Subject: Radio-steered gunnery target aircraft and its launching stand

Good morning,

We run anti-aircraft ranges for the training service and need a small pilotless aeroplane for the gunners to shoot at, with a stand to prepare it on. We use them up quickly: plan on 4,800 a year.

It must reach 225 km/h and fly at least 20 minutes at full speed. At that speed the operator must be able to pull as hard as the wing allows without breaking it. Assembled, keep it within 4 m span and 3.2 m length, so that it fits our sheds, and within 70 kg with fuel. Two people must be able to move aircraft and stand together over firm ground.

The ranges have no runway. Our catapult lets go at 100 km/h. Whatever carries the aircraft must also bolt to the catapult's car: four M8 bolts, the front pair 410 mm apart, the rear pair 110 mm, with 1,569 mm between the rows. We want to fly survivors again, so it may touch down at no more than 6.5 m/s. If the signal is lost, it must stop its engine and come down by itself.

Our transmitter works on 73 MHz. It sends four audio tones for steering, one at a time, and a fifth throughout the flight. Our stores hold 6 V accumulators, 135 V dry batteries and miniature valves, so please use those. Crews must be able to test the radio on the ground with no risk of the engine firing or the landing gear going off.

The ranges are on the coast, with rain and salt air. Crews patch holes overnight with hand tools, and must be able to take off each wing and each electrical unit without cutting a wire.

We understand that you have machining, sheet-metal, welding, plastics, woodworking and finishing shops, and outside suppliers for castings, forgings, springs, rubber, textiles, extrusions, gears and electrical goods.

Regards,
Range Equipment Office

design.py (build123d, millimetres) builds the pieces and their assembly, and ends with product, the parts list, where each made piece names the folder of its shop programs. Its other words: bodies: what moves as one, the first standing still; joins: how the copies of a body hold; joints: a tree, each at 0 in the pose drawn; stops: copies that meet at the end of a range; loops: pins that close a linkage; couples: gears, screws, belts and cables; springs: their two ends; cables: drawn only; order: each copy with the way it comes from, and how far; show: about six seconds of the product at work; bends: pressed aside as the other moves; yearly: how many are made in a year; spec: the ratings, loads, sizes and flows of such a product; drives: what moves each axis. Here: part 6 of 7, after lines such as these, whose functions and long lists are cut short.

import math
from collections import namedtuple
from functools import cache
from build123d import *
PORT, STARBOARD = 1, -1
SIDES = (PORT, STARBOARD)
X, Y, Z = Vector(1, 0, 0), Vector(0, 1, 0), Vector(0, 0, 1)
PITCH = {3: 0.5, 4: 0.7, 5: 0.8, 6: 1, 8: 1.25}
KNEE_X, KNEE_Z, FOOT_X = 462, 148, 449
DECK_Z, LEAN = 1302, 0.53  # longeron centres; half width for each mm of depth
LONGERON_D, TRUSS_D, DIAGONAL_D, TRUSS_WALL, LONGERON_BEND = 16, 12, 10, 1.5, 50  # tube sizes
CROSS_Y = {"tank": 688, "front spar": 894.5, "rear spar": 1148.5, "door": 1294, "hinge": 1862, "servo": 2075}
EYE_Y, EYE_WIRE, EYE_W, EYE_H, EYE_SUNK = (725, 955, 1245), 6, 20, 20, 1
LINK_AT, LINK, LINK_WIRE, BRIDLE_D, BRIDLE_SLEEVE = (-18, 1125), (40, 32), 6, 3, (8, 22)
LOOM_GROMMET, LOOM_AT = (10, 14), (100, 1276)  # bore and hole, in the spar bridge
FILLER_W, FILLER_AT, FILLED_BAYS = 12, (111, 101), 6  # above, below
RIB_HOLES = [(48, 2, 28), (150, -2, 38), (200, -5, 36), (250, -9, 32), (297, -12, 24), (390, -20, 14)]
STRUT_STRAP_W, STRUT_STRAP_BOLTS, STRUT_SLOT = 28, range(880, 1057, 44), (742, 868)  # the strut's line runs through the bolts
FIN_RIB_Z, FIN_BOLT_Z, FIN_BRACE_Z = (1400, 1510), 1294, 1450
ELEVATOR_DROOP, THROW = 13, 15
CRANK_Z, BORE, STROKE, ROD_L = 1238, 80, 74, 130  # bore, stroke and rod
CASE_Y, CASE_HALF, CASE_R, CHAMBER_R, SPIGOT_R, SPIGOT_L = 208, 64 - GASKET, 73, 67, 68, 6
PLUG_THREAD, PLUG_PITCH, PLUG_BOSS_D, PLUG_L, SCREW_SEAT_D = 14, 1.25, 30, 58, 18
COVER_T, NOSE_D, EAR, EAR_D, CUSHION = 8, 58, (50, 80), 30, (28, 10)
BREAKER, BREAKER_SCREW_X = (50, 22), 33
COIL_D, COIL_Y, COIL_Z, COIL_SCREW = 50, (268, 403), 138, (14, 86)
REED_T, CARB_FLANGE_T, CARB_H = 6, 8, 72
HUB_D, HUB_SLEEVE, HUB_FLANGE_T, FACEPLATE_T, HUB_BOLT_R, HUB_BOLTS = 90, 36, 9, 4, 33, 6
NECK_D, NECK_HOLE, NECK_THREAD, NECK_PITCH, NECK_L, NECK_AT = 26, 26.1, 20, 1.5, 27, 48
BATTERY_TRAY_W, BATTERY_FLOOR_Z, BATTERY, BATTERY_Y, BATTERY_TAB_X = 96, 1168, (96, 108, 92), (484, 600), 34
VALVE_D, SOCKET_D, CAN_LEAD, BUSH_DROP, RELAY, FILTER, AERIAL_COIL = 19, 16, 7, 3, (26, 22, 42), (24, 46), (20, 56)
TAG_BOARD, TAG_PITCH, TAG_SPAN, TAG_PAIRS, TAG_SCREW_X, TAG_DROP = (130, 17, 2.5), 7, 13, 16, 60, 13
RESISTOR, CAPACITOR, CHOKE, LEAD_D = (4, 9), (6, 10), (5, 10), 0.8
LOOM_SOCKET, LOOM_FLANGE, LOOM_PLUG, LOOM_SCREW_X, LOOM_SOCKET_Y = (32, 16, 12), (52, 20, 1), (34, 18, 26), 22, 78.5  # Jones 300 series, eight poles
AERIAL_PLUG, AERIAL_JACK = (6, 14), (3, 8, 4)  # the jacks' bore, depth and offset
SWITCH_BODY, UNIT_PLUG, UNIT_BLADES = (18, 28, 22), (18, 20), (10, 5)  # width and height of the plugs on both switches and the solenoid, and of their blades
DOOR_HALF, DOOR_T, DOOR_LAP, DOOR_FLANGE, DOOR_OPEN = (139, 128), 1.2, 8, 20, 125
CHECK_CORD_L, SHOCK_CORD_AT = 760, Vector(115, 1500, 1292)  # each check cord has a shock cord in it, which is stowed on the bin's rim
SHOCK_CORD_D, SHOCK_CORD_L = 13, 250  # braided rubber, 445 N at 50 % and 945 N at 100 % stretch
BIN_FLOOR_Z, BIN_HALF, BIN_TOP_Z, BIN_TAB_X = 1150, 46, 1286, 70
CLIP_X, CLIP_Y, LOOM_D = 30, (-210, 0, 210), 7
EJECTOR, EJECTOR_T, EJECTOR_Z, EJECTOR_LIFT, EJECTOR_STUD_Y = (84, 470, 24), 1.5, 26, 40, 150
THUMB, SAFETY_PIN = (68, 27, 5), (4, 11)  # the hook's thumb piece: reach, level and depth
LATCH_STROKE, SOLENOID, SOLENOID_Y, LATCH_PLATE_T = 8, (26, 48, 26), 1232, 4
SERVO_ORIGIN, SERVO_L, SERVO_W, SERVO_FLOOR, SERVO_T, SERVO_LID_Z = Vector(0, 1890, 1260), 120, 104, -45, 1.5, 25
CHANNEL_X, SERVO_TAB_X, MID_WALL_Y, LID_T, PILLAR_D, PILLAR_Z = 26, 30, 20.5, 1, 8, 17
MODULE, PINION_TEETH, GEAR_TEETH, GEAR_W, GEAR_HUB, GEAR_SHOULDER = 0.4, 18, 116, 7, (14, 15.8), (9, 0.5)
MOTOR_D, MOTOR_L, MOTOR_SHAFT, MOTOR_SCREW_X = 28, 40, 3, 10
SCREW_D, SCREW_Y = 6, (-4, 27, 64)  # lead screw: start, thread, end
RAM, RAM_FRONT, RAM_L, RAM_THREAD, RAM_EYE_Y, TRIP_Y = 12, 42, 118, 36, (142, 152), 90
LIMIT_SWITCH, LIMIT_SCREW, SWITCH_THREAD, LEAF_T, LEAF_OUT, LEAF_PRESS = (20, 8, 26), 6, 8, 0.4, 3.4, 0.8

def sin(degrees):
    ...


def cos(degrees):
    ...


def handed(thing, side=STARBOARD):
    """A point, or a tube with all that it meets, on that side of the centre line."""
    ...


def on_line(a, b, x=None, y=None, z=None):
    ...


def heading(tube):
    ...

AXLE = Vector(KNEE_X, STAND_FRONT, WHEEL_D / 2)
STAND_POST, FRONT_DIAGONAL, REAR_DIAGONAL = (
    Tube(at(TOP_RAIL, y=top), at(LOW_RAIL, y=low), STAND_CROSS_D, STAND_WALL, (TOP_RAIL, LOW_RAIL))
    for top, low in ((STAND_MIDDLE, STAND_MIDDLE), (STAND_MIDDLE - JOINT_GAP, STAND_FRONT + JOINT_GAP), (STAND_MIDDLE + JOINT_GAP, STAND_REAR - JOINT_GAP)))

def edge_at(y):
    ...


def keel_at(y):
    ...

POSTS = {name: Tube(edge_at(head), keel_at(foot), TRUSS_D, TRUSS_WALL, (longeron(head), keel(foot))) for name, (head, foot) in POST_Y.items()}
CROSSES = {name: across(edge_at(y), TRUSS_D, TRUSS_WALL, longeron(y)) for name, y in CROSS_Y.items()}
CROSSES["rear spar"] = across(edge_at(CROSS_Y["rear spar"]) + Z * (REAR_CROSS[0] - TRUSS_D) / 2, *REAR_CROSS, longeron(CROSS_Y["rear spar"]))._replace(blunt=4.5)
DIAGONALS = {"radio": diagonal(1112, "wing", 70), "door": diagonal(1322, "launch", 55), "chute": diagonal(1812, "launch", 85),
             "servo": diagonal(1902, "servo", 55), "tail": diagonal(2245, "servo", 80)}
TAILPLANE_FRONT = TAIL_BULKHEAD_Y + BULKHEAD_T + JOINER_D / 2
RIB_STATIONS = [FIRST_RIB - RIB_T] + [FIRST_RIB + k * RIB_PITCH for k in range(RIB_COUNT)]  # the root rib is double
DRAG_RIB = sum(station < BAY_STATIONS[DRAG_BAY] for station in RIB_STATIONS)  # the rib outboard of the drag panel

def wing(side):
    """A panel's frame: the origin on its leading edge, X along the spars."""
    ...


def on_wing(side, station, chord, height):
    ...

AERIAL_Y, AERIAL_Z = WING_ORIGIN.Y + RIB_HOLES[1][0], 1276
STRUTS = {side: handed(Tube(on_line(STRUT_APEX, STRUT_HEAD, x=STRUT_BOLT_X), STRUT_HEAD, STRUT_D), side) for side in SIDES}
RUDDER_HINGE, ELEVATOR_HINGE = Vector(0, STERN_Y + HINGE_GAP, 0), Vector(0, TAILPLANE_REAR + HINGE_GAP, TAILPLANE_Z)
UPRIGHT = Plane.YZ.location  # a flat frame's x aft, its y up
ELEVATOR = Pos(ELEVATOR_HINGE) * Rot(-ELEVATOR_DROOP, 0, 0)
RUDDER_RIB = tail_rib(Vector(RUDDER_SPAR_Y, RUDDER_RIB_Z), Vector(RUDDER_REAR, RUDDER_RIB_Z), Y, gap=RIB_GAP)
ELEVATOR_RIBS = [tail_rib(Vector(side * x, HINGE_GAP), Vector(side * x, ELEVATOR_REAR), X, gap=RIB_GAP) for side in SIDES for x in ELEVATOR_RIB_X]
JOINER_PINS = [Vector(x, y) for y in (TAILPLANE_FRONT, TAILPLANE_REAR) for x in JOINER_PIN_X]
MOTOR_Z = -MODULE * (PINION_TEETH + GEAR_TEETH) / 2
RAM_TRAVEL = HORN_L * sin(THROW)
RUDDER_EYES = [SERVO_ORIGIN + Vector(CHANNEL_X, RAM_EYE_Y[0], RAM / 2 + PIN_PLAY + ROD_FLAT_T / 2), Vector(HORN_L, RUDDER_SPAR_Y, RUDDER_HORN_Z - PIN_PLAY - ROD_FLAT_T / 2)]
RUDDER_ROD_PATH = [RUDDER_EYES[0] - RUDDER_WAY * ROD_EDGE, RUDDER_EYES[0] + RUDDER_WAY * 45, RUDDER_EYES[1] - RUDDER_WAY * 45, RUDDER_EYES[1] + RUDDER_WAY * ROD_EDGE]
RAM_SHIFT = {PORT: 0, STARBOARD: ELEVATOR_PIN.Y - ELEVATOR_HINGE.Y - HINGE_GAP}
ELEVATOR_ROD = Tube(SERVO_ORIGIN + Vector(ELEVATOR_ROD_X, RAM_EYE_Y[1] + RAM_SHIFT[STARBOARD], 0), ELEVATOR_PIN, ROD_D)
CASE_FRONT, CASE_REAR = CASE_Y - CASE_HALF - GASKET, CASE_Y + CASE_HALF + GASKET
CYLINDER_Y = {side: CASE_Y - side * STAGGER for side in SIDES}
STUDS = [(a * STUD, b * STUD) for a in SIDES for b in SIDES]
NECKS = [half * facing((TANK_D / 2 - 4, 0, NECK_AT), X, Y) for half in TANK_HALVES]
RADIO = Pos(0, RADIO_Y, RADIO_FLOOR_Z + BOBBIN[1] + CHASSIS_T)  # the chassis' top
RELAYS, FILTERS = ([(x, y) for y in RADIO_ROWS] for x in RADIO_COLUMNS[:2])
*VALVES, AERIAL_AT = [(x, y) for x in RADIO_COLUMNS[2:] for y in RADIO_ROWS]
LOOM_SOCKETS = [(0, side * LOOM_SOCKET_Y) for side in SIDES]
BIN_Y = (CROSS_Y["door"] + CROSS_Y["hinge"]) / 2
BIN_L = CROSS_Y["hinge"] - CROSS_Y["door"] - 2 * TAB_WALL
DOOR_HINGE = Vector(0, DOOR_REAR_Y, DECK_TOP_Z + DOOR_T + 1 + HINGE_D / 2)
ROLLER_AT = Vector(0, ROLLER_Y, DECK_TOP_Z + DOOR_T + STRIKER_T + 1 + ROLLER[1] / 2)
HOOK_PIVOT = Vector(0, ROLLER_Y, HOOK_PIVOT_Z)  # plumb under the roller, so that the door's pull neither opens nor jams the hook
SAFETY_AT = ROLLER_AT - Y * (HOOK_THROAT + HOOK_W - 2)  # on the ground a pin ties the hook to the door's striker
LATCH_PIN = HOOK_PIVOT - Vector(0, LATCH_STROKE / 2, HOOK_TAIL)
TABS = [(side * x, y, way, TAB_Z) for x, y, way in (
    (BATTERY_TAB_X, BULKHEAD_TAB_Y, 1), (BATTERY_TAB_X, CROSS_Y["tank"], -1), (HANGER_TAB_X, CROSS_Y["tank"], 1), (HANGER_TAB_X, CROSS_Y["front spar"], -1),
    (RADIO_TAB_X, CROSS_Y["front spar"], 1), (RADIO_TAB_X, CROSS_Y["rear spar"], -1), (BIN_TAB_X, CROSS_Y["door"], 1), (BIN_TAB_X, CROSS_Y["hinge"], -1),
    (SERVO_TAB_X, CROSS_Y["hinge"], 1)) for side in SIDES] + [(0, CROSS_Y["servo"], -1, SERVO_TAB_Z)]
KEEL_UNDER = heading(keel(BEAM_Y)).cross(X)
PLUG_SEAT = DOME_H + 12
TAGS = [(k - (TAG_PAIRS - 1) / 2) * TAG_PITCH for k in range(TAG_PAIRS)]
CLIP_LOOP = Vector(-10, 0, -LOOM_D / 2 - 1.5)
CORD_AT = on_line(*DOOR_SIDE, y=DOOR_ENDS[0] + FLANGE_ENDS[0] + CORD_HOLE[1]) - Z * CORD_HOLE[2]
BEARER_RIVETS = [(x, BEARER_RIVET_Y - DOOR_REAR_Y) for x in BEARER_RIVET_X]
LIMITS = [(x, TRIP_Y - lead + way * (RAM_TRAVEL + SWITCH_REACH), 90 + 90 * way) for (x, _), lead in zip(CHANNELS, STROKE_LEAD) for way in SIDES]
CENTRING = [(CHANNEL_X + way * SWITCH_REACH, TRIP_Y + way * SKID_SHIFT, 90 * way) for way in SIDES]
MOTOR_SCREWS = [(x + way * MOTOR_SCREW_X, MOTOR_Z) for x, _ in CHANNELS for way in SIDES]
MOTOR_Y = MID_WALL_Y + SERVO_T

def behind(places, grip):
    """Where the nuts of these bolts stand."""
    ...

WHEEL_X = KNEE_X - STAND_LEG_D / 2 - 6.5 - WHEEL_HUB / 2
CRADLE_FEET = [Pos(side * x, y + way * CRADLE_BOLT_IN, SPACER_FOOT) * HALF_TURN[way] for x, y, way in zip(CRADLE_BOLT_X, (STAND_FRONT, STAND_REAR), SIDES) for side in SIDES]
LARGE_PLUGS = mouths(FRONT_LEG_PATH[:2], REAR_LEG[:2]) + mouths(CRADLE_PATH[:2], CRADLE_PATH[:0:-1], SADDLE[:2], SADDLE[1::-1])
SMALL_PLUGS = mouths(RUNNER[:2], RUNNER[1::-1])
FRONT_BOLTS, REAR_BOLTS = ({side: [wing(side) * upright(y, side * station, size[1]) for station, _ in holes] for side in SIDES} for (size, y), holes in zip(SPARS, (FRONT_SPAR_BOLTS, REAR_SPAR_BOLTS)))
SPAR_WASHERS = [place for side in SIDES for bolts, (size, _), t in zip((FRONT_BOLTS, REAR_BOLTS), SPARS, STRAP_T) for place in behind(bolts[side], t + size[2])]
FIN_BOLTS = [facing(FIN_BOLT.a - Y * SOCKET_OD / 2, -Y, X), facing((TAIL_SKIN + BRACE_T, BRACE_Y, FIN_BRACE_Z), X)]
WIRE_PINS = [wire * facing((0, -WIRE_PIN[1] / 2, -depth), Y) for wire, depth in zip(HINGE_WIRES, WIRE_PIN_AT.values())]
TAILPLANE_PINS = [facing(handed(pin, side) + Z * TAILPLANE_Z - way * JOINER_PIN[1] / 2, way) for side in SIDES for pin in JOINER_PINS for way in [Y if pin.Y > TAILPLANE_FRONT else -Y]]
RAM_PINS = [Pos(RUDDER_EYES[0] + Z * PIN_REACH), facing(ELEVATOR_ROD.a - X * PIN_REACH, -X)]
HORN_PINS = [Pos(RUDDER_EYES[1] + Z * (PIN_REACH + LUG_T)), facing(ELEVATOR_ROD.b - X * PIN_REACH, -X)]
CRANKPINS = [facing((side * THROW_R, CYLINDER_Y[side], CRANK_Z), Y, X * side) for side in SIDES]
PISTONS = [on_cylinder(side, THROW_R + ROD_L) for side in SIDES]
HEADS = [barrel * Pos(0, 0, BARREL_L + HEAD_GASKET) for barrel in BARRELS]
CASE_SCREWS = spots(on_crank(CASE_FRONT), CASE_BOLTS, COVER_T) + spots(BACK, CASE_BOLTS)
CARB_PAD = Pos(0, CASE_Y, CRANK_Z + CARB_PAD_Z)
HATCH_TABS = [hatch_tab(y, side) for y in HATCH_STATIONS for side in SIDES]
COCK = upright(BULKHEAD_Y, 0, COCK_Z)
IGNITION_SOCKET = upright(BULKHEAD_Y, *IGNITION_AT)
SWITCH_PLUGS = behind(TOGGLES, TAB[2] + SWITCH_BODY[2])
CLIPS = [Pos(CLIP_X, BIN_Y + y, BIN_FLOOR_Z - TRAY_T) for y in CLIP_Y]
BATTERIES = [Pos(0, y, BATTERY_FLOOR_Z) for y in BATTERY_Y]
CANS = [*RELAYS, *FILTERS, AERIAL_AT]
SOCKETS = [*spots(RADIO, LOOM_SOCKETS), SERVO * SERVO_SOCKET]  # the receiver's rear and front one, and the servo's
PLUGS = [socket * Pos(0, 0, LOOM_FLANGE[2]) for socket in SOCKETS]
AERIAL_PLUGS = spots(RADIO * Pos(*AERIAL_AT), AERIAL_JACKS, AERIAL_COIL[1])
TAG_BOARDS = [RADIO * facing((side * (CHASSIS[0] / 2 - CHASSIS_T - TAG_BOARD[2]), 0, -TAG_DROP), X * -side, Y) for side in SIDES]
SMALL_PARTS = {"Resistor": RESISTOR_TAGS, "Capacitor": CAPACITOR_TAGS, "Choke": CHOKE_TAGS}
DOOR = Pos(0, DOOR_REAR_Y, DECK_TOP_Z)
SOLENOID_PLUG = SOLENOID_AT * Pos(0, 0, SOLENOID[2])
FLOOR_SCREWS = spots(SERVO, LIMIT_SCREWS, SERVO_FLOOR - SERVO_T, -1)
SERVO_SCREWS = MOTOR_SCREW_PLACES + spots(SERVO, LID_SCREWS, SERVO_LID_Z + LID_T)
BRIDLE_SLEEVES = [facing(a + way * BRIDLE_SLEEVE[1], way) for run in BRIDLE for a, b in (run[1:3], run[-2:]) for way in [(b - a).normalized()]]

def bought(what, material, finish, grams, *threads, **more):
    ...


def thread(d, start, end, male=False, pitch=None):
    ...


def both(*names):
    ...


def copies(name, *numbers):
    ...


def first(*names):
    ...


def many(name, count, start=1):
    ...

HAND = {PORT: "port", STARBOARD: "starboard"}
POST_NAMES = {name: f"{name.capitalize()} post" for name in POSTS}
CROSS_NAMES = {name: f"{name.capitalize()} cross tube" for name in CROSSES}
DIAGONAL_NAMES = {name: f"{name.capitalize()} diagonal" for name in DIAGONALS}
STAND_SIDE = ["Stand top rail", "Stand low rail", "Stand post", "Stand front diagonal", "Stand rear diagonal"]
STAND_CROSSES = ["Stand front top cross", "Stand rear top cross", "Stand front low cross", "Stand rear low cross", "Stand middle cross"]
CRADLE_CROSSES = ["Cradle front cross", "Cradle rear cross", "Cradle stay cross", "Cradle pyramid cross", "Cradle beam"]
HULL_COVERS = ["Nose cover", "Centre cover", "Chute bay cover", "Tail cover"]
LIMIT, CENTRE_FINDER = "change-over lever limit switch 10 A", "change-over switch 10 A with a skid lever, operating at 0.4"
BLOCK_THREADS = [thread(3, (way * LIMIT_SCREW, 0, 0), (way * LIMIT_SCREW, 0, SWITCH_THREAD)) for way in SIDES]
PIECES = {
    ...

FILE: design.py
    "Limit switch": bought(LIMIT, "bakelite", "black plastic", 9, *BLOCK_THREADS),
    "Centring leaf": bought(CENTRE_FINDER, "spring steel", "steel", 0.5, flexible=True),
    "Centring switch": bought(CENTRE_FINDER, "bakelite", "black plastic", 9, *BLOCK_THREADS),
}
PIECES["Lead screw"]["threads"] = [thread(SCREW_D, Z * SCREW_Y[1], Z * SCREW_Y[2], True)]
PIECES["Servo ram"]["threads"] = [thread(SCREW_D, Y * RAM_FRONT, Y * (RAM_FRONT + RAM_THREAD))]


# ---------------------------------------------------------------- joins

JOINS = []


def join(how, name, *others):
    JOINS.extend([name, other, how] for other in others)


def wing_ribs(k):
    return many("Rib", len(RIB_STATIONS), 1 + (k - 1) * len(RIB_STATIONS))


def wing_fillers(k, level):
    return many(f"{level} filler", FILLED_BAYS, 1 + (k - 1) * FILLED_BAYS)


for k, side in enumerate(SIDES, 1):  # all steel tube joints are gas welded in jigs
    top, low, post, *diagonals = first(*(f"{name} {HAND[side]}" for name in STAND_SIDE))
    front_leg, rear_leg, rail, runner, saddle = (f"{name}-{k}" for name in ("Stand front leg", "Stand rear leg", "Cradle rail", "Cradle runner", "Cradle saddle"))
    for stand_rail in (top, low):
        join("weld", stand_rail, front_leg, rear_leg, post, *diagonals)
    join("weld", front_leg, *first(*STAND_CROSSES[0:4:2]), f"Leg core-{k}")
    join("weld", rear_leg, *first(*STAND_CROSSES[1:4:2]), f"Stand foot-{k}")
    join("weld", top, "Stand middle cross-1")
    join("weld", f"Stand front brace-{k}", *first(*STAND_CROSSES[0:4:2]))
    join("weld", rail, *first(*CRADLE_CROSSES), runner)
    for lug_no, tube in zip(range(k, 9, 2), first(*STAND_CROSSES[:2], *CRADLE_CROSSES[:2])):
        join("weld", f"Cradle lug-{lug_no}", tube)
    for plug_no, tube in zip((2 * k - 1, 2 * k, *range(4 * k + 1, 4 * k + 5)), (front_leg, rear_leg, rail, rail, saddle, saddle)):
        join("press", f"Large tube plug-{plug_no}", tube)
    join("press", runner, *many("Small tube plug", 2, 2 * k - 1))
    for name in ("Cradle leg", "Cradle stay"):
        join("weld", f"{name}-{k}", runner, saddle)
    join("weld", f"Cradle vee {HAND[side]}-1", "Cradle spine-1", saddle)
    for name in ("Pyramid front leg", "Pyramid rear leg"):
        join("weld", f"{name} {HAND[side]}-1", rail, "Pyramid cap-1")
    for name in ("Pylon brace", "Pylon gusset"):
        join("weld", f"{name}-{k}", "Pylon-1", "Cradle beam-1")

    edge = f"Longeron {HAND[side]}-1"
    for name in POST_NAMES.values():
        join("weld", f"{name} {HAND[side]}-1", edge, "Keel-1")
    for name, tube in DIAGONALS.items():
        join("weld", f"{DIAGONAL_NAMES[name]}-{k}", edge, next(f"{POST_NAMES[key]} {HAND[side]}-1" for key in POSTS if POSTS[key] is tube.on[1]))
    join("weld", edge, *first(*CROSS_NAMES.values(), "Nose bulkhead", "Tail bulkhead", "Engine mount", "Stern post"),
         *copies("Hatch tab", *range(k, len(HATCH_TABS) + 1, 2)), *copies("Bridle eye", *range(k, 2 * len(EYE_Y) + 1, 2)))
    join("weld", f"Cheek tube {HAND[side]}-1", edge, "Nose bulkhead-1")
    join("weld", f"Chin tube {HAND[side]}-1", "Keel-1", "Nose bulkhead-1")
    join("weld", f"Rear wing lug-{k}", "Rear spar cross tube-1")
    join("weld", "Strut lug-2", f"Wing post {HAND[side]}-1")

    ribs, skin = wing_ribs(k), f"Nose skin {HAND[side]}-1"  # casein glue
    for name in ("Front spar", "Rear spar"):
        join("glue", f"{name}-{k}", *ribs)
    for name in (skin, f"Trailing edge-{k}"):
        join("glue", name, *ribs[1:])
    join("glue", *ribs[:2])
    join("glue", f"Drag panel-{k}", f"Front spar-{k}", f"Rear spar-{k}", *ribs[DRAG_RIB - 1:DRAG_RIB + 1])
    for name in (skin, f"Front spar-{k}"):
        join("glue", name, *wing_fillers(k, "Upper"), *wing_fillers(k, "Lower"))
    join("glue", f"Wing tip-{k}", f"Front spar-{k}", f"Rear spar-{k}", ribs[-1])
    join("glue", f"Wing cover {HAND[side]}-1", skin, f"Trailing edge-{k}")  # fabric cement
    join("sew", f"Wing cover {HAND[side]}-1", *ribs)  # laced round every rib at a pitch of 50, under doped tapes
    for number, pin in enumerate(JOINER_PINS, 1 + (k - 1) * len(JOINER_PINS)):
        join("press", f"Tailplane pin-{number}", f"Tailplane frame-{k}", f"Tailplane joiner-{1 + (pin.Y > TAILPLANE_FRONT)}")
    join("weld", f"Tailplane frame-{k}", f"Tailplane root rib-{k}", f"Tailplane rib-{k}", *many("Hinge knuckle", 2, 3 + 2 * k))
    join("weld", f"Tailplane rib-{k}", f"Brace boss-{k}")
    join("glue", f"Tailplane frame-{k}", f"Tailplane cover A-{k}", f"Tailplane cover B-{k}")
    join("glue", "Fin frame-1", f"Fin cover {HAND[side]}-1")
    join("glue", "Rudder frame-1", f"Rudder cover {HAND[side]}-1")
    join("glue", edge, *first(*HULL_COVERS, "Tail deck"))

    join("press", f"Main bearing inner-{k}", "Crankshaft-1")
    join("press", f"Cylinder-{k}", f"Cylinder liner-{k}", f"Liner peg-{k}")
    join("snap", f"Piston-{k}", *many("Circlip", 2, 2 * k - 1))
    join("press", f"Piston-{k}", *many("Ring peg", 2, 2 * k - 1))
    join("press", f"Connecting rod-{k}", f"Small end bush-{k}", *many("Rod dowel", 2, 2 * k - 1))
    join("weld", f"Tank half-{k}", f"Tank neck-{k}", f"Tank hanger-{k}")
    join("press", f"Ejector stud-{k}", "Ejector plate-1")
    join("press", f"Servo bearing outer-{k}", "Servo case-1")
    join("press", "Motor wall-1", f"Servo bearing outer-{k + 2}", f"Lid nut-{k}")
    join("press", f"Lead screw-{k}", *copies("Servo bearing inner", k, k + 2))
    join("press", f"Servo pinion-{k}", f"Motor armature-{k}")
    join("press", f"Gear pin-{k}", f"Servo gear-{k}", f"Lead screw-{k}")
    join("press", f"Trip pin-{k}", f"Servo ram-{k}")

join("weld", "Stand rear brace-1", *first(*STAND_CROSSES[1:4:2]))
join("weld", "Cradle spine-1", *first("Cradle front cross", "Cradle beam"))
join("weld", "Pylon-1", *first("Cradle beam", "Pylon stay"), *many("Pylon jaw", 2))
for k in range(1, len(CRADLE_FEET) + 1):
    join("weld", f"Cradle spacer-{k}", f"Cradle lug-{k + len(CRADLE_FEET)}")
join("weld", "Pylon stay-1", "Cradle stay cross-1")
join("weld", "Keel-1", *first("Nose bulkhead", "Tail bulkhead", "Stern post", "Launch lug"), *many("Strut lug", 2))
join("weld", "Nose bulkhead-1", "Engine mount-1")
join("weld", "Tail bulkhead-1", "Fin socket-1", "Tailplane joiner-1")
join("weld", "Stern post-1", "Tailplane joiner-2")
join("weld", "Front spar cross tube-1", "Spar bridge-1")
join("weld", "Rear spar cross tube-1", "Switch tab-1", "Latch plate-1")
join("weld", "Door cross tube-1", "Latch plate-1")
for k, (_, y, _, _) in enumerate(TABS, 1):
    join("weld", f"Frame tab-{k}", next((f"{CROSS_NAMES[name]}-1" for name in CROSSES if CROSS_Y[name] == y), "Nose bulkhead-1"))
join("glue", "Keel-1", *first(*HULL_COVERS))
for name in ("Bridle ring", "Riser link"):  # the bridle wires and the riser are spliced to them
    join("rests", f"{name}-1", "Equipment hatch-1")
join("press", "Spar bridge-1", *many("Loom grommet", 2))  # a grommet is held by its two lips
join("press", "Filler collar-1", "Equipment hatch-1")
join("press", "Wire pin-1", "Rudder hinge wire-1", "Hinge knuckle-2")
join("press", "Wire pin-2", "Elevator hinge wire-1", "Hinge knuckle-6")
join("press", "Hook pin-1", "Latch plunger-1")
join("weld", "Fin frame-1", "Fin root rib-1", *many("Fin rib", 2), *many("Hinge knuckle", 2), "Brace boss-3")
join("weld", "Rudder frame-1", "Rudder rib-1", "Control horn-1", *many("Hinge knuckle", 2, 3))
join("weld", "Elevator frame-1", *many("Elevator rib", 4), *many("Hinge knuckle", 4, 9), "Control horn-2")
join("glue", "Elevator frame-1", *first("Elevator upper cover", "Elevator lower cover"))
join("press", "Nose case-1", "Main bearing outer-1", "Nose bearing outer-1", "Nose seal-1")
join("press", "Rear cover-1", "Main bearing outer-2", "Rear seal-1")
join("press", "Crankshaft-1", "Nose bearing inner-1", "Hub key-1")
join("weld", "Tank half-1", "Tank half-2")  # seam welded
join("tie", "Battery strap-1", "Accumulator-1", "Battery tray-1")
join("tie", "Battery strap-2", "Anode battery-1", "Battery tray-1")
for k in range(1, len(VALVES) + 1):  # the pins of valves and plugs are gripped by their sockets' springs
    join("press", f"Valve-{k}", f"Valve socket-{k}")
for k in range(1, len(PLUGS) + 1):
    join("press", f"Loom plug-{k}", f"Loom socket-{k}")
join("press", "Ignition plug-1", "Ignition socket-1")
join("press", "Master switch plug-1", "Master switch-1")
join("press", "Ignition switch plug-1", "Ignition switch-1")
join("press", "Solenoid plug-1", "Latch solenoid-1")
join("press", "Tuning coil-1", *many("Aerial plug", 2))
for name, tags in SMALL_PARTS.items():
    for k, tag in enumerate(tags, 1):
        join("solder", f"{name}-{k}", f"Tag board-{1 + tag // TAG_PAIRS}")
join("rests", "Parachute-1", "Ejector plate-1")


# ---------------------------------------------------------------- order of assembly

def put(names, *moves, **more):
    """A step. The moves lead from the copies' place outward."""
    step = {"put": [names] if isinstance(names, str) else names, **more}
    if len(moves) == 1:
        step |= {"from": list(moves[0].normalized()), "travel": round(moves[0].length)}
    elif moves:
        step["path"] = [list(move) for move in moves]
    return step


def axis_of(place):
    return Plane(place).z_dir


def fit(name, places, travel, *then, start=1):
    """Steps for copies that each come along their own axis: one step for each direction."""
    ways = {}
    for number, place in enumerate(places, start):
        ways.setdefault(tuple(round(part, 4) for part in axis_of(place)), []).append(number)
    return [put(copies(name, *numbers), Vector(way) * travel, *then) for way, numbers in ways.items()]


def group(name, *steps):
    return {"group": name, "steps": list(steps)}


def stand_side(k, side):
    top, low, post, *diagonals = first(*(f"{name} {HAND[side]}" for name in STAND_SIDE))
    up = handed(heading(STAND_POST), side) * -100
    return group(f"{HAND[side]} side", put(low), put([post, *diagonals], up), put(top, up), put(f"Stand front leg-{k}", Y * -100), put(f"Leg core-{k}", Z * -60),
                 put(f"Stand rear leg-{k}", Y * 100), put(f"Stand foot-{k}", Z * -50))


def wing_panel(k, side):
    """The cover is wrapped round the frame and cemented; "wound" is the nearest word"""
    frame, ribs, count = Plane(wing(side)), wing_ribs(k), len(SPAR_WASHERS) // 2
    out, inner, nuts = frame.x_dir * side, sum(station < STRUT_SLOT[0] for station in RIB_STATIONS), SPAR_WASHERS[(k - 1) * count:k * count]
    bolts = [step for name, places in (("Front spar bolt", FRONT_BOLTS[side]), ("Rear spar bolt", REAR_BOLTS[side])) for step in fit(name, places, 60, Z * 80, start=1 + (k - 1) * len(places))]
    return group(f"{HAND[side]} wing", put([f"Front spar-{k}", f"Rear spar-{k}"]), *(put(names, out * 1600) for names in (ribs[1:DRAG_RIB], f"Drag panel-{k}", ribs[DRAG_RIB:inner])), put(ribs[0], out * -40),
                 put([f"Front root strap-{k}", f"Rear root strap-{k}"], out * -260), put(f"Strut strap-{k}", Z * -100), put(ribs[inner:], out * 1000), *bolts,
                 *(step for name in ("Spar washer", "Spar nut") for step in fit(name, nuts, 20, Z * 80, start=1 + (k - 1) * count)),
                 put(wing_fillers(k, "Upper"), frame.z_dir * 30), put(wing_fillers(k, "Lower"), frame.z_dir * -30),
                 put(f"Nose skin {HAND[side]}-1", (frame.z_dir * sin(2.85) - Y * cos(2.85)) * 150), put(f"Trailing edge-{k}", Y * 60),
                 put(f"Wing cover {HAND[side]}-1", in_place="wound"), put(f"Wing tip-{k}", out * 50))


def tailplane_half(k, side):
    return group(f"{HAND[side]} tailplane", put(f"Tailplane frame-{k}"), put(f"Tailplane rib-{k}", X * -side * 250), put(f"Tailplane root rib-{k}", X * -side * 80),
                 put(many("Hinge knuckle", 2, 3 + 2 * k), Y * 30), put(f"Brace boss-{k}", Z * 30), put(f"Tailplane cover A-{k}", Z * side * 30), put(f"Tailplane cover B-{k}", Z * -side * 30))


def swung_in(name, frame, rib):
    """A rib that is turned into a closed frame."""
    middle, normal = (frame * Pos((rib.a + rib.b) / 2)).position, axis_of(frame)
    return put(name, normal * 40, turn={"at": list(middle), "axis": list(normal), "angle": 35})


def big_end(k, side):
    """The far half of the bearing and the cap are rolled round the crank pin."""
    out, round_pin = X * side * 120, {"at": list(CRANKPINS[k - 1].position), "axis": list(Y), "angle": 180}
    return [put(f"Big end bearing-{2 * k}", out, turn=round_pin), put(f"Rod cap-{k}", out, turn=round_pin), put(f"Big end bearing-{2 * k - 1}", out), put(f"@{HAND[side]} rod", out),
            put(many("Cap screw", 2, 2 * k - 1), X * -side * 200)]


def engine_side(k, side):
    out = X * side
    studs = lambda name: many(name, len(STUDS), 1 + (k - 1) * len(STUDS))
    return [put(f"@{HAND[side]} piston", out * 120), put(many("Piston ring", 2, 2 * k - 1), out * 60), put(f"Wrist pin-{k}", Y * -100),
            put(f"Circlip-{2 * k - 1}", Y * side * 20), put(f"Circlip-{2 * k}", Y * -side * 20), put(studs("Head stud"), out * 200), put(f"Base gasket-{k}", out * 200),
            put(f"@{HAND[side]} cylinder", out * 200), put(f"Head gasket-{k}", out * 50), put(f"Cylinder head-{k}", out * 50), put(studs("Head washer"), out * 40),
            put(studs("Head nut"), out * 40), put(f"Spark plug-{k}", out * 40)]


ELEVATOR_UP, ELEVATOR_AFT = axis_of(ELEVATOR), Plane(ELEVATOR).y_dir
SIDE_UP = Vector(LEAN, 0, 1).normalized()
FRONT_TABS = sum(y < CROSS_Y["door"] for _, y, _, _ in TABS)
ORDER = [
    *(stand_side(k, side) for k, side in enumerate(SIDES, 1)),
    group("cradle", put("Cradle rail-1"), put(first(*CRADLE_CROSSES), X * -100), put("Cradle spine-1", X * -400), put("Cradle rail-2", X * -100),
          put(many("Cradle lug", 4, 5), Z * -50), put(many("Cradle spacer", 4), Z * -50),
          put(many("Cradle runner", 2), Z * 50), put(many("Cradle leg", 2) + many("Cradle stay", 2), Z * 100), put(first(*both("Cradle vee")), Z * 300), put(many("Cradle saddle", 2), Z * 50),
          put(first(*both("Pyramid front leg", "Pyramid rear leg")), Z * 100), put("Pyramid cap-1", Z * 50), put("Pylon-1", Z * 100), put(many("Pylon gusset", 2), Z * 200),
          put(many("Pylon brace", 2), Z * 200), put("Pylon stay-1", Z * 200), put(many("Pylon jaw", 2), Z * 50),
          put("Launch bush-1", Z * 40), put("Launch bolt-1", X * 60), put("Launch nut-1", X * -40),
          *fit("Large tube plug", LARGE_PLUGS[4:], 20, start=5), *fit("Small tube plug", SMALL_PLUGS, 20)),

    group("truss", put("Keel-1"), put(first("Nose bulkhead", "Tail bulkhead") + many("Strut lug", 2), Z * 100),
          *(put(first(*(f"{name} {HAND[side]}" for name in POST_NAMES.values())), handed(SIDE_UP, side) * 100) for side in SIDES),
          *(put([f"{name}-{k}" for name in DIAGONAL_NAMES.values()], handed(SIDE_UP, side) * 400) for k, side in enumerate(SIDES, 1)),
          put(first("Latch plate", "Spar bridge"), Z * 100), put(first(*CROSS_NAMES.values()), Z * 100), *(put(f"Longeron {HAND[side]}-1", Vector(side * cos(31), 0, sin(31)) * 100) for side in SIDES),
          put("Chin tube starboard-1", Vector(-0.7, 0, 0.7) * 25, X * -200), put("Chin tube port-1", Vector(0.7, 0, 0.7) * 25, X * 200),
          put("Cheek tube port-1", Vector(25, 0, -30), X * 200), put("Cheek tube starboard-1", Vector(-25, 0, -30), X * -200),
          put("Stern post-1", Y * 60), put("Tailplane joiner-2", Y * 40), put("Tailplane joiner-1", X * 450), put("Fin socket-1", Z * 100), put("Engine mount-1", Y * -150),
          *(put(copies("Frame tab", *(k for k, tab in enumerate(TABS, 1) if tab[2] == way)), Y * way * 30, Z * 60) for way in SIDES),
          put("Switch tab-1", Y * -30, Z * 60), put(many("Rear wing lug", 2), Y * -12, Z * 100),
          put("Launch lug-1", KEEL_UNDER * 100), put(many("Hatch tab", len(HATCH_TABS)), Z * 50), put(many("Bridle eye", 2 * len(EYE_Y)), Z * 50)),

    group("tank", put("Tank half-1"), put("Tank half-2", Y * 50), *fit("Tank neck", NECKS, 40), put("Tank hanger-1", Y * -50), put("Tank hanger-2", Y * 50),
          *fit("Tank outlet", NECKS[1:], 70)),
    group("batteries", put("Battery tray-1"), put(first("Accumulator", "Anode battery"), Z * 160), put(many("Battery strap", 2), in_place="tied")),
    *(group(f"{HAND[side]} board", put(f"Tag board-{k}"), put([f"{name}-{n}" for name, tags in SMALL_PARTS.items() for n, tag in enumerate(tags, 1) if tag // TAG_PAIRS == k - 1], X * -side * 15))
      for k, side in enumerate(SIDES, 1)),
    group("receiver", put("Receiver chassis-1"), put(many("Valve socket", len(VALVES)) + many("Loom socket", 2), Z * 40), put(many("Socket nut", len(VALVES)), Z * -30),
          put(many("Chassis screw", 4), Z * 30), put(many("Chassis nut", 4), Z * -30),
          *(step for k, side in enumerate(SIDES, 1) for step in (put(f"@{HAND[side]} board", Z * -30), put(many("Chassis screw", 2, 2 * k + 3), X * side * 20), put(many("Chassis nut", 2, 2 * k + 3), X * -side * 6, Z * -30))),
          put(many("Relay", len(RELAYS)) + many("Tone filter", len(FILTERS)) + ["Tuning coil-1"], Z * 70), put(many("Receiver screw", len(CANS)), Z * -40),
          put(many("Rubber mount", 4), Z * -50), put(many("Receiver screw", 4, len(CANS) + 1), Z * 80), put("Receiver tray-1", Z * -200),
          put(many("Receiver screw", 4, len(CANS) + 5), Z * -30), put(many("Valve", len(VALVES)), Z * 160)),
    group("bin", put("Parachute bin-1"), put(many("Loom clip", len(CLIPS)), Z * -20), put(many("Clip rivet", len(CLIPS)), Z * 20)),
    group("ejector", put("Ejector plate-1"), put(many("Ejector stud", 2), Z * 100), put(many("Ejector spring", 2), Z * -100), put("@bin", Z * -250), put(many("Ejector nut", 2), Z * -30)),
    group("latch", put(first("Latch solenoid", "Latch plunger")), put("Latch hook-1", Y * 30), put("Hook pin-1", X * -20), put("Latch pivot-1", X * 20)),
    group("door", put(first("Door hinge leaf", "Door hinge base")), put("Parachute door-1", Z * -40), put(many("Door rivet", 4), Z * 20), put("Servo hatch-1", Z * -40), put(many("Hatch rivet", 4), Z * 20),
          put("Door bearer-1", Z * -30), put("Door striker-1", Z * 30), put([*many("Bearer rivet", len(BEARER_RIVETS) + 1), "Striker rivet-1"], Z * 30)),
    *(group(f"gear {k}", put(f"Lead screw-{k}"), put(f"Servo gear-{k}", Y * -40), put(f"Gear pin-{k}", X * 30)) for k in (1, 2)),
    group("motors", put("Motor wall-1"), put(many("Lid nut", 2), Z * -15), *(put([f"Servo bearing inner-{k}", f"Servo bearing outer-{k}"], Y * -20) for k in (3, 4)),
          put(many("Servo pillar", 2), Y * -30), put(many("Pillar screw", 2), Y * 40),
          *(put([f"Servo motor-{k}", f"Motor armature-{k}"], Y * 80) for k in (1, 2)),
          put(many("Servo screw", len(MOTOR_SCREWS)), Y * -30), put(many("Servo pinion", 2), Y * -30), put("@gear 1", Y * -80), put("@gear 2", Y * -80)),
    group("servo", put("Servo case-1"), put("Loom socket-3", Y * 80), put(many("Chassis screw", 2, 9), Y * 80), put(many("Chassis nut", 2, 9), Y * -20),
          *(put([f"Servo bearing inner-{k}", f"Servo bearing outer-{k}"], Y * 15, Z * 80) for k in (1, 2)), put("@motors", Y * 12, Z * 100), put(many("Pillar screw", 2, 3), Y * -30),
          *(put([f"Limit switch-{k}", f"Switch leaf-{k}"], Z * 100) for k in range(1, len(LIMITS) + 1)), *(put([f"Centring switch-{k}", f"Centring leaf-{k}"], Z * 100) for k in (1, 2)),
          put(many("Switch screw", len(FLOOR_SCREWS)), Z * -20), put(many("Servo ram", 2), Y * 160), put(many("Trip pin", 2), Z * 80),
          put("Servo lid-1", Z * 100), put(many("Servo screw", 2, len(SERVO_SCREWS) - 1), Z * 30)),

    *(wing_panel(k, side) for k, side in enumerate(SIDES, 1)),
    *(tailplane_half(k, side) for k, side in enumerate(SIDES, 1)),
    group("fin", put("Fin frame-1"), put(many("Fin rib", 2), Z * -300), put("Fin root rib-1", Z * -100), put(many("Hinge knuckle", 2), Y * 30), put("Brace boss-3", X * 30),
          put("Fin cover port-1", X * 30), put("Fin cover starboard-1", X * -30)),
    group("rudder", put("Rudder frame-1"), swung_in("Rudder rib-1", UPRIGHT, RUDDER_RIB), put(many("Hinge knuckle", 2, 3), Y * -30), put("Control horn-1", X * 30),
          put("Rudder cover port-1", X * 70), put("Rudder cover starboard-1", X * -30)),
    group("elevator", put("Elevator frame-1"), *(swung_in(f"Elevator rib-{k}", ELEVATOR, rib) for k, rib in enumerate(ELEVATOR_RIBS, 1)), put(many("Hinge knuckle", 4, 9), ELEVATOR_AFT * -30),
          put("Control horn-2", ELEVATOR_UP * 30), put("Elevator upper cover-1", ELEVATOR_UP * 70), put("Elevator lower cover-1", ELEVATOR_UP * -30)),

    # Inner rings go on warm, pushed by their own faces; then the warm covers slide over the outer rings. The nose bearing is driven by a sleeve that bears on both rings, and the seals come last.
    group("crank", put("Crankshaft-1"), put(first("Main bearing inner", "Main bearing outer"), Y * -200), put(["Main bearing inner-2", "Main bearing outer-2"], Y * 70)),
    *(group(f"{HAND[side]} cylinder", put(f"Cylinder-{k}"), put(f"Cylinder liner-{k}", X * side * 160), put(f"Liner peg-{k}", X * side * 15)) for k, side in enumerate(SIDES, 1)),
    *(group(f"{HAND[side]} rod", put(f"Connecting rod-{k}"), put(f"Small end bush-{k}", Y * -40), put(many("Rod dowel", 2, 2 * k - 1), X * -side * 15)) for k, side in enumerate(SIDES, 1)),
    *(group(f"{HAND[side]} piston", put(f"Piston-{k}"), put(f"Ring peg-{2 * k - 1}", Y * side * 15), put(f"Ring peg-{2 * k}", Y * -side * 15)) for k, side in enumerate(SIDES, 1)),
    group("hub", put("Propeller hub-1"), put(many("Propeller bolt", HUB_BOLTS), Y * 90)),
    group("engine", put("Crankcase-1"), put("Drain cock-1", Z * -20), put("@crank", Y * 320),
          *big_end(1, PORT), *big_end(2, STARBOARD),
          put("Cover gasket-1", Y * -200), put("Nose case-1", Y * -200), put("Cover gasket-2", Y * 80), put("Rear cover-1", Y * 80), *fit("Case screw", CASE_SCREWS, 90),
          put(first("Nose bearing inner", "Nose bearing outer"), Y * -120), put("Nose seal-1", Y * -110), put("Rear seal-1", Y * 40), *engine_side(1, PORT), *engine_side(2, STARBOARD),
          put("Reed valve-1", Z * 50), put("Carburettor-1", Z * 50), put(many("Carburettor screw", 2), Z * 110), put("Ignition coil-1", Y * 50), put(many("Coil screw", 2), Y * 140),
          put("Contact breaker-1", Y * 50), put(many("Breaker screw", 2), Y * 40), put(many("Mount bolt", 4), Y * -300), put(many("Mount sleeve", 4), Y * 60), put(many("Engine cushion", 4), Y * 60),
          put("Hub key-1", X * 40), put("@hub", Y * -100), put("Hub washer-1", Y * -40), put("Hub nut-1", Y * -40)),

    # What is screwed in from the side goes into the bare truss, with the looms; then it is covered. Tank, batteries and receiver go in and out through the open deck.
    group("aircraft", put("@truss"), put(many("Loom grommet", 2), Y * 20), put("Fuel cock-1", Y * -40), put("Cock nut-1", Y * 40, Z * 200),
          put("Ignition socket-1", Y * -20, X * 20, Z * 100), put(f"Socket nut-{len(VALVES) + 1}", Y * 15, Z * -40, X * -100),
          put("@ejector", Z * 260), put("@servo", Z * 150), put(many("Tray screw", len(TABS) - FRONT_TABS, FRONT_TABS + 1), Z * 50), put("Loom plug-3", Y * 110, Z * 100),
          put("@latch", Z * 120), put(many("Solenoid screw", 2), X * -250), put("Pivot washer-1", X * -250), put("Pivot bolt-1", X * -280), put("Pivot nut-1", X * 250), put("Tail deck-1", Z * 60),
          put("Rudder rod-1", (RUDDER_ROD_PATH[2] - RUDDER_ROD_PATH[1]).normalized() * 255, Z * 100), put("Elevator rod-1", heading(ELEVATOR_ROD) * 290, Z * 100),
          *fit("Ram pin", RAM_PINS, 150), put("Ram nut-1", Z * -15, X * 150), put("Ram nut-2", X * 12, Y * 20, Z * -20, X * -150),
          *(put(f"{name}-1", Z * -400) for name in HULL_COVERS),
          *(put(f"Lift strut-{k}", heading(STRUTS[side]) * 100) for k, side in enumerate(SIDES, 1)), put(many("Strut bolt", 2), Y * -150), put(many("Strut nut", 2), Y * 60),
          *(put(f"@{HAND[side]} wing", Plane(wing(side)).x_dir * side * 200) for side in SIDES),
          put(many("Root bolt", 4), Y * -40, Z * 100), put(many("Root nut", 4), Y * 22, Z * 100), put(many("Strut bolt", 2, 3), Y * -150), put(many("Strut nut", 2, 3), Y * 60),
          put("@tank", Z * 300), put("@batteries", Z * 200), put("@receiver", Z * 250), put(many("Tray screw", FRONT_TABS), Z * 50), put(many("Loom plug", 2) + many("Aerial plug", 2), Z * 150),
          put(first("Master switch", "Ignition switch"), Z * -20, Y * -60, Z * 100), put(many("Switch nut", 2), Z * 50),
          put(first("Master switch plug", "Ignition switch plug"), Z * -20, Y * -60, Z * 150), put("Solenoid plug-1", X * -20, Z * 120),
          put("@port tailplane", X * 220), put("@starboard tailplane", X * -220), *fit("Tailplane pin", TAILPLANE_PINS, 20),
          put("@elevator", Y * 100), put("Elevator hinge wire-1", X * 1100), *fit("Wire pin", WIRE_PINS[1:], 20, start=2),
          put("@fin", Z * 100), put(many("Tail brace", 2), Z * 600), *fit("Fin bolt", FIN_BOLTS, 60), put("Fin nut-1", Y * 12, X * -60), put("Fin nut-2", X * -60),
          put(many("Tail bolt", 2), Z * 60), put(many("Tail nut", 2), Z * -40),
          put("@rudder", Y * 100), put("Rudder hinge wire-1", Z * 420), *fit("Wire pin", WIRE_PINS[:1], 20), *fit("Horn pin", HORN_PINS, 40), *fit("Horn nut", behind(HORN_PINS, 0), 12),
          put("@engine", Y * -150), put(many("Engine cushion", 4, 5), Y * 35), put(many("Mount washer", 4), Y * 30), put(many("Mount nut", 4), Y * 30), put("Ignition plug-1", Y * -12, Z * 120),
          put("Parachute-1", Z * 200), put("Nose hatch-1", Z * 20, Y * 30, Z * 100), put(first("Equipment hatch", *both("Deck strip")), Z * 60), put("@door", Z * 12, Y * 10, Z * 60),
          put("Roller bolt-1", X * -30), put("Roller washer-1", X * 30), put(first("Roller inner", "Roller outer"), X * 30), put("Roller nut-1", X * 30), put("Safety pin-1", X * 30),
          *fit("Hatch screw", HATCH_TABS, 30), put("Filler collar-1", Z * 20), put("Filler cap-1", Z * 30), put(first("Bridle ring", "Riser link") + many("Bridle sleeve", len(BRIDLE_SLEEVES)), Z * 30),
          put("Propeller-1", Y * -100), put("Faceplate-1", Y * -40), put(many("Propeller nut", HUB_BOLTS), Y * -30)),

    put("@port side"), put(first(*STAND_CROSSES), X * -100), put(many("Stand front brace", 2) + ["Stand rear brace-1"], X * -800), put("@starboard side", X * -100),
    put(many("Cradle lug", 4), Z * 50), *fit("Large tube plug", LARGE_PLUGS[:4], 20),
    *(step for k, side in enumerate(SIDES, 1) for step in (put(f"Wheel-{k}", Y * -150), put(f"Axle thin nut-{k}", Z * -50), put(f"Axle bolt-{k}", X * -side * 130), put(f"Axle nut-{k}", X * side * 50))),
    put("@cradle", Z * 100), put(many("Cradle bolt", 4), Z * 100), put(many("Cradle nut", 4), Z * -20),
    put("@aircraft", Y * -40, Z * 300), put("Shear rivet-1", X * 40),
]


# ---------------------------------------------------------------- motion

def hinge(name, on, point, way, span=None, **more):
    return {"name": name, "type": "hinge", "on": on, "moves": name, "at": list(point), "axis": list(way), **({"range": span} if span else {}), **more}


def slide(name, on, point, way, span, **more):
    return {**hinge(name, on, point, way, span, **more), "type": "slide"}


CHANNEL_NAMES = {1: "rudder", 2: "elevator"}
PIN_DRAWN = SAFETY_PIN[1] + 9
BODIES = {
    "frame": ["Keel-1"],
    "propeller": [*first("Crankshaft", "Nose bearing inner", "Hub key", "Propeller hub", "Propeller", "Faceplate", "Hub washer", "Hub nut"), *many("Main bearing inner", 2), *many("Propeller bolt", HUB_BOLTS),
                  *many("Propeller nut", HUB_BOLTS)],
    "rudder": [*first("Rudder frame", "Rudder rib", *both("Rudder cover"), "Control horn", "Horn pin", "Horn nut"), *many("Hinge knuckle", 2, 3)],
    "elevator": [*first("Elevator frame", "Elevator upper cover", "Elevator lower cover"), *many("Elevator rib", 4), *many("Hinge knuckle", 4, 9), "Control horn-2", "Horn pin-2", "Horn nut-2"],
    "door": [*first("Parachute door", "Door hinge leaf", "Door bearer", "Door striker", "Striker rivet", "Roller bolt", "Roller washer", "Roller inner", "Roller nut"),
             *many("Door rivet", 4), *many("Bearer rivet", len(BEARER_RIVETS) + 1)],
    "roller": ["Roller outer-1"],
    "latch": first("Latch plunger", "Hook pin"),
    "hook": ["Latch hook-1"],
    "safety pin": ["Safety pin-1"],
    "ejector": ["Ejector plate-1", "Parachute-1", *many("Ejector stud", 2), *many("Ejector nut", 2)],  # the pack flies on from the plate's stop
}
JOINTS = [
    hinge("propeller", "frame", Z * CRANK_Z + Y * CASE_Y, -Y),
    hinge("rudder", "frame", RUDDER_HINGE + Z * FIN_BRACE_Z, Z, [-THROW, THROW]),
    hinge("elevator", "frame", ELEVATOR_HINGE, X, [ELEVATOR_DROOP - THROW, ELEVATOR_DROOP + THROW]),
    slide("safety pin", "hook", SAFETY_AT, X, [0, PIN_DRAWN], comes_out=True),
    slide("latch", "frame", LATCH_PIN, Y, [0, LATCH_STROKE], after={"safety pin": PIN_DRAWN}),
    hinge("hook", "frame", HOOK_PIVOT, X),
    # The sprung pack lifts the door's front edge; the wind throws the door back into its shock cords, and its lanyard draws out the drogue
    hinge("door", "frame", DOOR_HINGE, -X, [0, DOOR_OPEN], after={"safety pin": PIN_DRAWN, "latch": LATCH_STROKE}, holds_by="load"),
    hinge("roller", "door", ROLLER_AT, X),
    slide("ejector", "frame", Vector(0, BIN_Y, BIN_FLOOR_Z), Z, [0, EJECTOR_LIFT], after={"safety pin": PIN_DRAWN, "latch": LATCH_STROKE, "door": DOOR_OPEN}),
]
LOOPS = [{"between": ["hook", "latch"], "type": "slot", "at": list(LATCH_PIN), "axis": list(X), "along": list((LATCH_PIN - HOOK_PIVOT).normalized())}]
COUPLES = []
for k, side in enumerate(SIDES, 1):
    rod, piston, wheel = (f"{HAND[side]} {name}" for name in ("rod", "piston", "wheel"))
    BODIES[rod] = [f"Connecting rod-{k}", f"Rod cap-{k}", f"Small end bush-{k}", *(copy for name in ("Big end bearing", "Rod dowel", "Cap screw") for copy in many(name, 2, 2 * k - 1))]
    BODIES[piston] = [f"Piston-{k}", f"Wrist pin-{k}", *many("Circlip", 2, 2 * k - 1), *many("Piston ring", 2, 2 * k - 1), *many("Ring peg", 2, 2 * k - 1)]
    BODIES[wheel] = [f"Wheel-{k}"]
    JOINTS += [hinge(rod, "propeller", CRANKPINS[k - 1].position, Y), slide(piston, "frame", PISTONS[k - 1].position, X * side, [-STROKE, 0]), hinge(wheel, "frame", handed(AXLE + X * (WHEEL_X - KNEE_X), side), X)]
    LOOPS.append({"between": [rod, piston], "at": list(PISTONS[k - 1].position), "axis": list(Y)})

    surface = CHANNEL_NAMES[k]
    link, ram, screw, motor = (f"{surface} {name}" for name in ("rod", "ram", "screw", "motor"))
    pin_way, axis = axis_of(RAM_PINS[k - 1]), SERVO_ORIGIN + X * side * CHANNEL_X
    BODIES[link] = [f"{link.capitalize()}-1"]
    BODIES[ram] = [f"{name}-{k}" for name in ("Servo ram", "Trip pin", "Ram pin", "Ram nut")]
    BODIES[screw] = [f"{name}-{k}" for name in ("Lead screw", "Servo gear", "Gear pin")] + copies("Servo bearing inner", k, k + 2)
    BODIES[motor] = [f"Motor armature-{k}", f"Servo pinion-{k}"]
    JOINTS += [hinge(link, surface, (RUDDER_EYES[1], ELEVATOR_ROD.b)[k - 1], pin_way), slide(ram, "frame", axis + Y * SERVO_L, Y, [way * (RAM_TRAVEL + 0.5) - RAM_SHIFT[side] for way in (-1, 1)]),
               hinge(screw, "frame", axis + Y * MID_WALL_Y, Y), hinge(motor, "frame", axis + Y * MOTOR_Y + Z * MOTOR_Z, Y)]
    LOOPS.append({"between": [link, ram], "at": list((RUDDER_EYES[0], ELEVATOR_ROD.a)[k - 1]), "axis": list(pin_way)})
    COUPLES += [{"follows": screw, "drive": ram, "ratio": -360 / PITCH[SCREW_D], "between": [f"Lead screw-{k}", f"Servo ram-{k}"]},
                {"follows": motor, "drive": screw, "ratio": -GEAR_TEETH / PINION_TEETH, "between": [f"Servo pinion-{k}", f"Servo gear-{k}"]}]


# ---------------------------------------------------------------- wiring, fuel line and bridle

def cable(d, finish, *points, leaves=None, arrives=None, bodies=("frame", "frame")):
    """A cable through these points. It leaves the first and arrives at the last in the directions given; bodies carry its run and its last point."""
    points = [Vector(point) for point in points]
    ways = [leaves or points[1] - points[0], *((b - a).normalized() + (c - b).normalized() for a, b, c in zip(points, points[1:], points[2:])), arrives or points[-1] - points[-2]]
    return {"d": d, "finish": finish, "through": [[bodies[point is points[-1]], list(point), list(way.normalized())] for point, way in zip(points, ways)]}


RED, BLACK, BRAID, WEBBING = "red rubber", "black rubber", "steel", "#d8d2bd fabric"
POLE = {(k, side): (place * Pos(side * 28, 38, BATTERY[2] + 10)).position for k, place in enumerate(BATTERIES) for side in SIDES}
REAR_PLUG, FRONT_PLUG, SERVO_PLUG = ((plug * Pos(0, 0, LOOM_PLUG[2])).position for plug in PLUGS)
SWITCH_FOOT, IGNITION_FOOT = ((plug * Pos(0, 0, UNIT_PLUG[1])).position for plug in SWITCH_PLUGS)
LOOM_END = (SOCKETS[2] * Pos(0, 0, -LOOM_SOCKET[2])).position
COIL_AXIS_Z = CRANK_Z + COIL_Z


def past_tank(side, aside):
    """Beside the tank, and through a grommet of the spar bridge."""
    return [(side * (LOOM_AT[0] + aside), y, LOOM_AT[1]) for y in (690, 800, 880, 908)]


def bridle_wire(run, sleeves):
    """Drawn up, the four hang the aircraft by its nose and its wing, nose slightly high."""
    near, far = ([(sleeve * Pos(0, 0, way * BRIDLE_SLEEVE[1] / 2)).position for way in (-1, 1)] for sleeve in sleeves)
    return cable(BRIDLE_D, BRAID, *run[:2], *near, *run[2:-1], *far, run[-1])


def check_cord(side):
    """From the door's cross tube through a shock cord to its flange; its slack lies along the pack. It is taut just before the door stands upright, and from there the rubber brakes the door."""
    anchor, end = Vector(side * 130, CROSS_Y["door"] + TRUSS_D / 2, DECK_Z), (DOOR * Pos(handed(CORD_AT - X * DOOR_T, side))).position
    front, rear = (handed(SHOCK_CORD_AT, side) + Y * way * SHOCK_CORD_L / 2 for way in (-1, 1))
    turn = (anchor.Y + end.Y + CHECK_CORD_L - 16) / 2
    back = [(112, turn - 8), (112, turn - 40), (122, 1370), (126, 1340)]
    bight = [(side * 118, turn - 8, DECK_Z - 9), (side * 115, turn, DECK_Z - 3), *((side * x, y, DECK_Z + 3) for x, y in back)]
    return [cable(3, WEBBING, anchor, (side * 126, 1340, DECK_Z - 9), front, leaves=Y, arrives=Y), cable(SHOCK_CORD_D, WEBBING, front, rear),
            cable(3, WEBBING, rear, *bight, end, leaves=Y, arrives=X * side, bodies=("frame", "door"))]


def to_tags(start, board, tag, d=2):
    """A laced bundle under the receiver's chassis, from a socket to a tag board."""
    start, end = (RADIO * Pos(*start, -12)).position, (TAG_BOARDS[board] * Pos(tag, 0, CAPACITOR[0] + 0.6)).position
    way = axis_of(TAG_BOARDS[board])
    return cable(d, "#c8a85a fabric", start, Vector((start.X + end.X) / 2, (start.Y + end.Y) / 2, start.Z - 7), end, leaves=-Z, arrives=-way)


def hook_up(socket, end, can=False):
    """A pair of wires under the receiver's chassis, from a socket to another, or up through a hole into a can."""
    start, end = Vector(*socket, -12), Vector(end[0] + CAN_LEAD, end[1], -BUSH_DROP) if can else Vector(*end, -12)
    middle = Vector((start.X + end.X) / 2, (start.Y + end.Y) / 2, -19)
    points = [start, middle, *[end - Z * 7] * can, end]
    return [cable(1.2, colour, *((RADIO * Pos(point + Y * aside)).position for point in points), leaves=-Z, arrives=Z) for colour, aside in ((RED, 0.7), (BLACK, -0.7))]


SOCKET_LINKS = [(LOOM_SOCKETS[1], VALVES[0]), *zip(VALVES[:4], VALVES[1:5]), *zip(VALVES, VALVES[5:]), (VALVES[4], LOOM_SOCKETS[0])]
CAN_LINKS = [*zip(VALVES, RELAYS), *zip(VALVES, FILTERS), (VALVES[-1], AERIAL_AT)]
IGNITION_ENDS = [(IGNITION_SOCKET * Pos(0, 0, z)).position for z in (-12, 28)]
WIRING = [
    cable(3, RED, POLE[0, PORT], (48, 545, 1288), (95, 630, 1277), *past_tank(PORT, 2), (118, 1090, 1230), SWITCH_FOOT + Vector(4, -9, 0), leaves=Z, arrives=Z),
    cable(3, RED, POLE[1, PORT], (50, 642, 1286), *past_tank(PORT, -2), (108, 1085, 1226), SWITCH_FOOT + Vector(-4, -9, 0), leaves=Z, arrives=Z),
    cable(3, BLACK, POLE[0, STARBOARD], (-34, 545, 1288), (-34, 615, 1288), POLE[1, STARBOARD], leaves=Z, arrives=-Z),
    cable(3, BLACK, POLE[1, STARBOARD], (-50, 642, 1286), *past_tank(STARBOARD, -3), (-75, 942, 1255), (-35, 945, 1240), FRONT_PLUG - X * 10, leaves=Z, arrives=-Z),
    cable(5, RED, SWITCH_FOOT + Y * 8, (95, 1100, 1212), (76, 1020, 1240), (32, 950, 1235), FRONT_PLUG + X * 10, leaves=-Z, arrives=-Z),
    cable(4, BLACK, IGNITION_FOOT, (80, 1095, 1228), (66, 1020, 1250), (24, 950, 1246), FRONT_PLUG + X * 5, leaves=-Z, arrives=-Z),
    cable(5, BLACK, FRONT_PLUG - X * 5, (-30, 955, 1252), (-90, 945, 1270), *past_tank(STARBOARD, 2)[::-1], (-78, 600, 1278), (-62, 470, 1273), IGNITION_ENDS[0], leaves=Z, arrives=-Y),
    cable(5, BLACK, IGNITION_ENDS[1], (-52, 338, 1290), (-20, 352, 1308), (6, 354, 1325), (12, 350, COIL_AXIS_Z - 22), leaves=-Y, arrives=Z),
    cable(4, BLACK, (-8, 335, COIL_AXIS_Z - 23.7), (-4, 332, 1290), (0, CASE_REAR + COVER_T + BREAKER[1], CRANK_Z + 14), leaves=-Z, arrives=-Y),
    *(cable(6, BLACK, (side * COIL_D / 2, 310, COIL_AXIS_Z), (side * 110, 308, 1335), (side * 200, 295, 1262), (side * 280, CYLINDER_Y[side] + 62, CRANK_Z),
            (HEADS[k] * Pos(side * 3, 0, PLUG_SEAT + PLUG_L - 4)).position, leaves=X * side, arrives=-Y) for k, side in enumerate(SIDES)),
    cable(4, BLACK, FRONT_PLUG, (-2, 965, 1240), (-10, 1060, 1244), (-40, 1160, 1244), (-50, 1210, 1256), (SOLENOID_PLUG * Pos(0, 0, UNIT_PLUG[1])).position, leaves=Z, arrives=X),
    cable(LOOM_D, BLACK, REAR_PLUG, (-2, 1122, 1222), (0, 1180, 1190), (18, 1290, 1142), *((clip * Pos(CLIP_LOOP + Y * aside)).position for clip in CLIPS for aside in (-15, 15)),
          (16, 1880, 1142), (0, 2030, 1170), (0, 2076, 1218), SERVO_PLUG, leaves=Z, arrives=-Y),
    *(cable(2, RED, LOOM_END, SERVO_ORIGIN + Vector(side * 5, 75, -28), SERVO_ORIGIN + Vector(side * (CHANNEL_X - MOTOR_D / 2), MOTOR_Y + MOTOR_L - 6, MOTOR_Z), leaves=-Y, arrives=X * side) for side in SIDES),
    *(cable(2, BLACK, LOOM_END - Z * 8, SERVO_ORIGIN + Vector(math.copysign(6, x), (y + 100) / 2, SERVO_FLOOR + 14), SERVO_ORIGIN + Vector(x - math.copysign(LIMIT_SWITCH[0] / 2, x), y, SERVO_FLOOR + 10),
            leaves=-Y, arrives=X * math.copysign(1, x)) for x, y, _ in LIMITS),
    cable(2, BLACK, LOOM_END - Z * 8, SERVO_ORIGIN + Vector(8, TRIP_Y + 10, SERVO_FLOOR + 8), SERVO_ORIGIN + Vector(18, TRIP_Y + 10, SERVO_FLOOR + 4),
          SERVO_ORIGIN + Vector(CENTRING[0][0] - LIMIT_SWITCH[1] / 2, TRIP_Y + 10, SERVO_FLOOR + 4), leaves=-Y, arrives=X),
    cable(2, BLACK, LOOM_END - Z * 8, SERVO_ORIGIN + Vector(4, TRIP_Y + 4, SERVO_FLOOR + 10), SERVO_ORIGIN + Vector(CENTRING[1][0] - LIMIT_SWITCH[1] / 2, TRIP_Y - 4, SERVO_FLOOR + 6), leaves=-Y, arrives=X),
    *(wire for link in SOCKET_LINKS for wire in hook_up(*link)),
    *(wire for link in CAN_LINKS for wire in hook_up(*link, can=True)),
    *(to_tags(valve, 1, TAGS[1 + 3 * k]) for k, valve in enumerate(VALVES[:5])),
    *(to_tags(valve, 0, TAGS[2 + 4 * k]) for k, valve in enumerate(VALVES[5:])),
    *(to_tags(LOOM_SOCKETS[1], board, TAGS[tag]) for board, tag in ((0, 0), (1, 1))),
    *(cable(1.5, "copper", (plug * Pos(0, 0, AERIAL_PLUG[1])).position, (side * 40 + 20, 1050, 1268), (side * 120, AERIAL_Y + 8, 1280),
            handed(on_line(keel_at(AERIAL_Y), edge_at(AERIAL_Y), z=AERIAL_Z), side) + Vector(side * 7.5, 0, -4),
            *(on_wing(side, station, *RIB_HOLES[1][:2]) for station in RIB_STATIONS[1:3]), on_wing(side, RIB_STATIONS[7], RIB_HOLES[1][0], RIB_HOLES[1][1] - RIB_HOLES[1][2] / 2 + 1), leaves=Z)
      for side, plug in zip(SIDES, AERIAL_PLUGS)),
]
FUEL_LINES = [
    cable(10, BLACK, (NECKS[1] * Pos(0, -22, NECK_L + 18)).position, (0, 760, 1052), (0, 700, 1064), (0, 560, 1100), (0, 460, 1140), (COCK * Pos(0, 0, -24)).position, leaves=-Y, arrives=-Y),
    cable(10, BLACK, (COCK * Pos(0, 0, 36)).position, (-14, 322, 1180), (-32, 338, 1262), (-36, 335, 1335), (-54, 300, 1356), (-66, 264, 1354), (CARB_PAD * Pos(-33, 36, REED_T + 26)).position, leaves=-Y, arrives=X),
]
PACK_FRONT = BIN_Y - BIN_L / 2 + 6
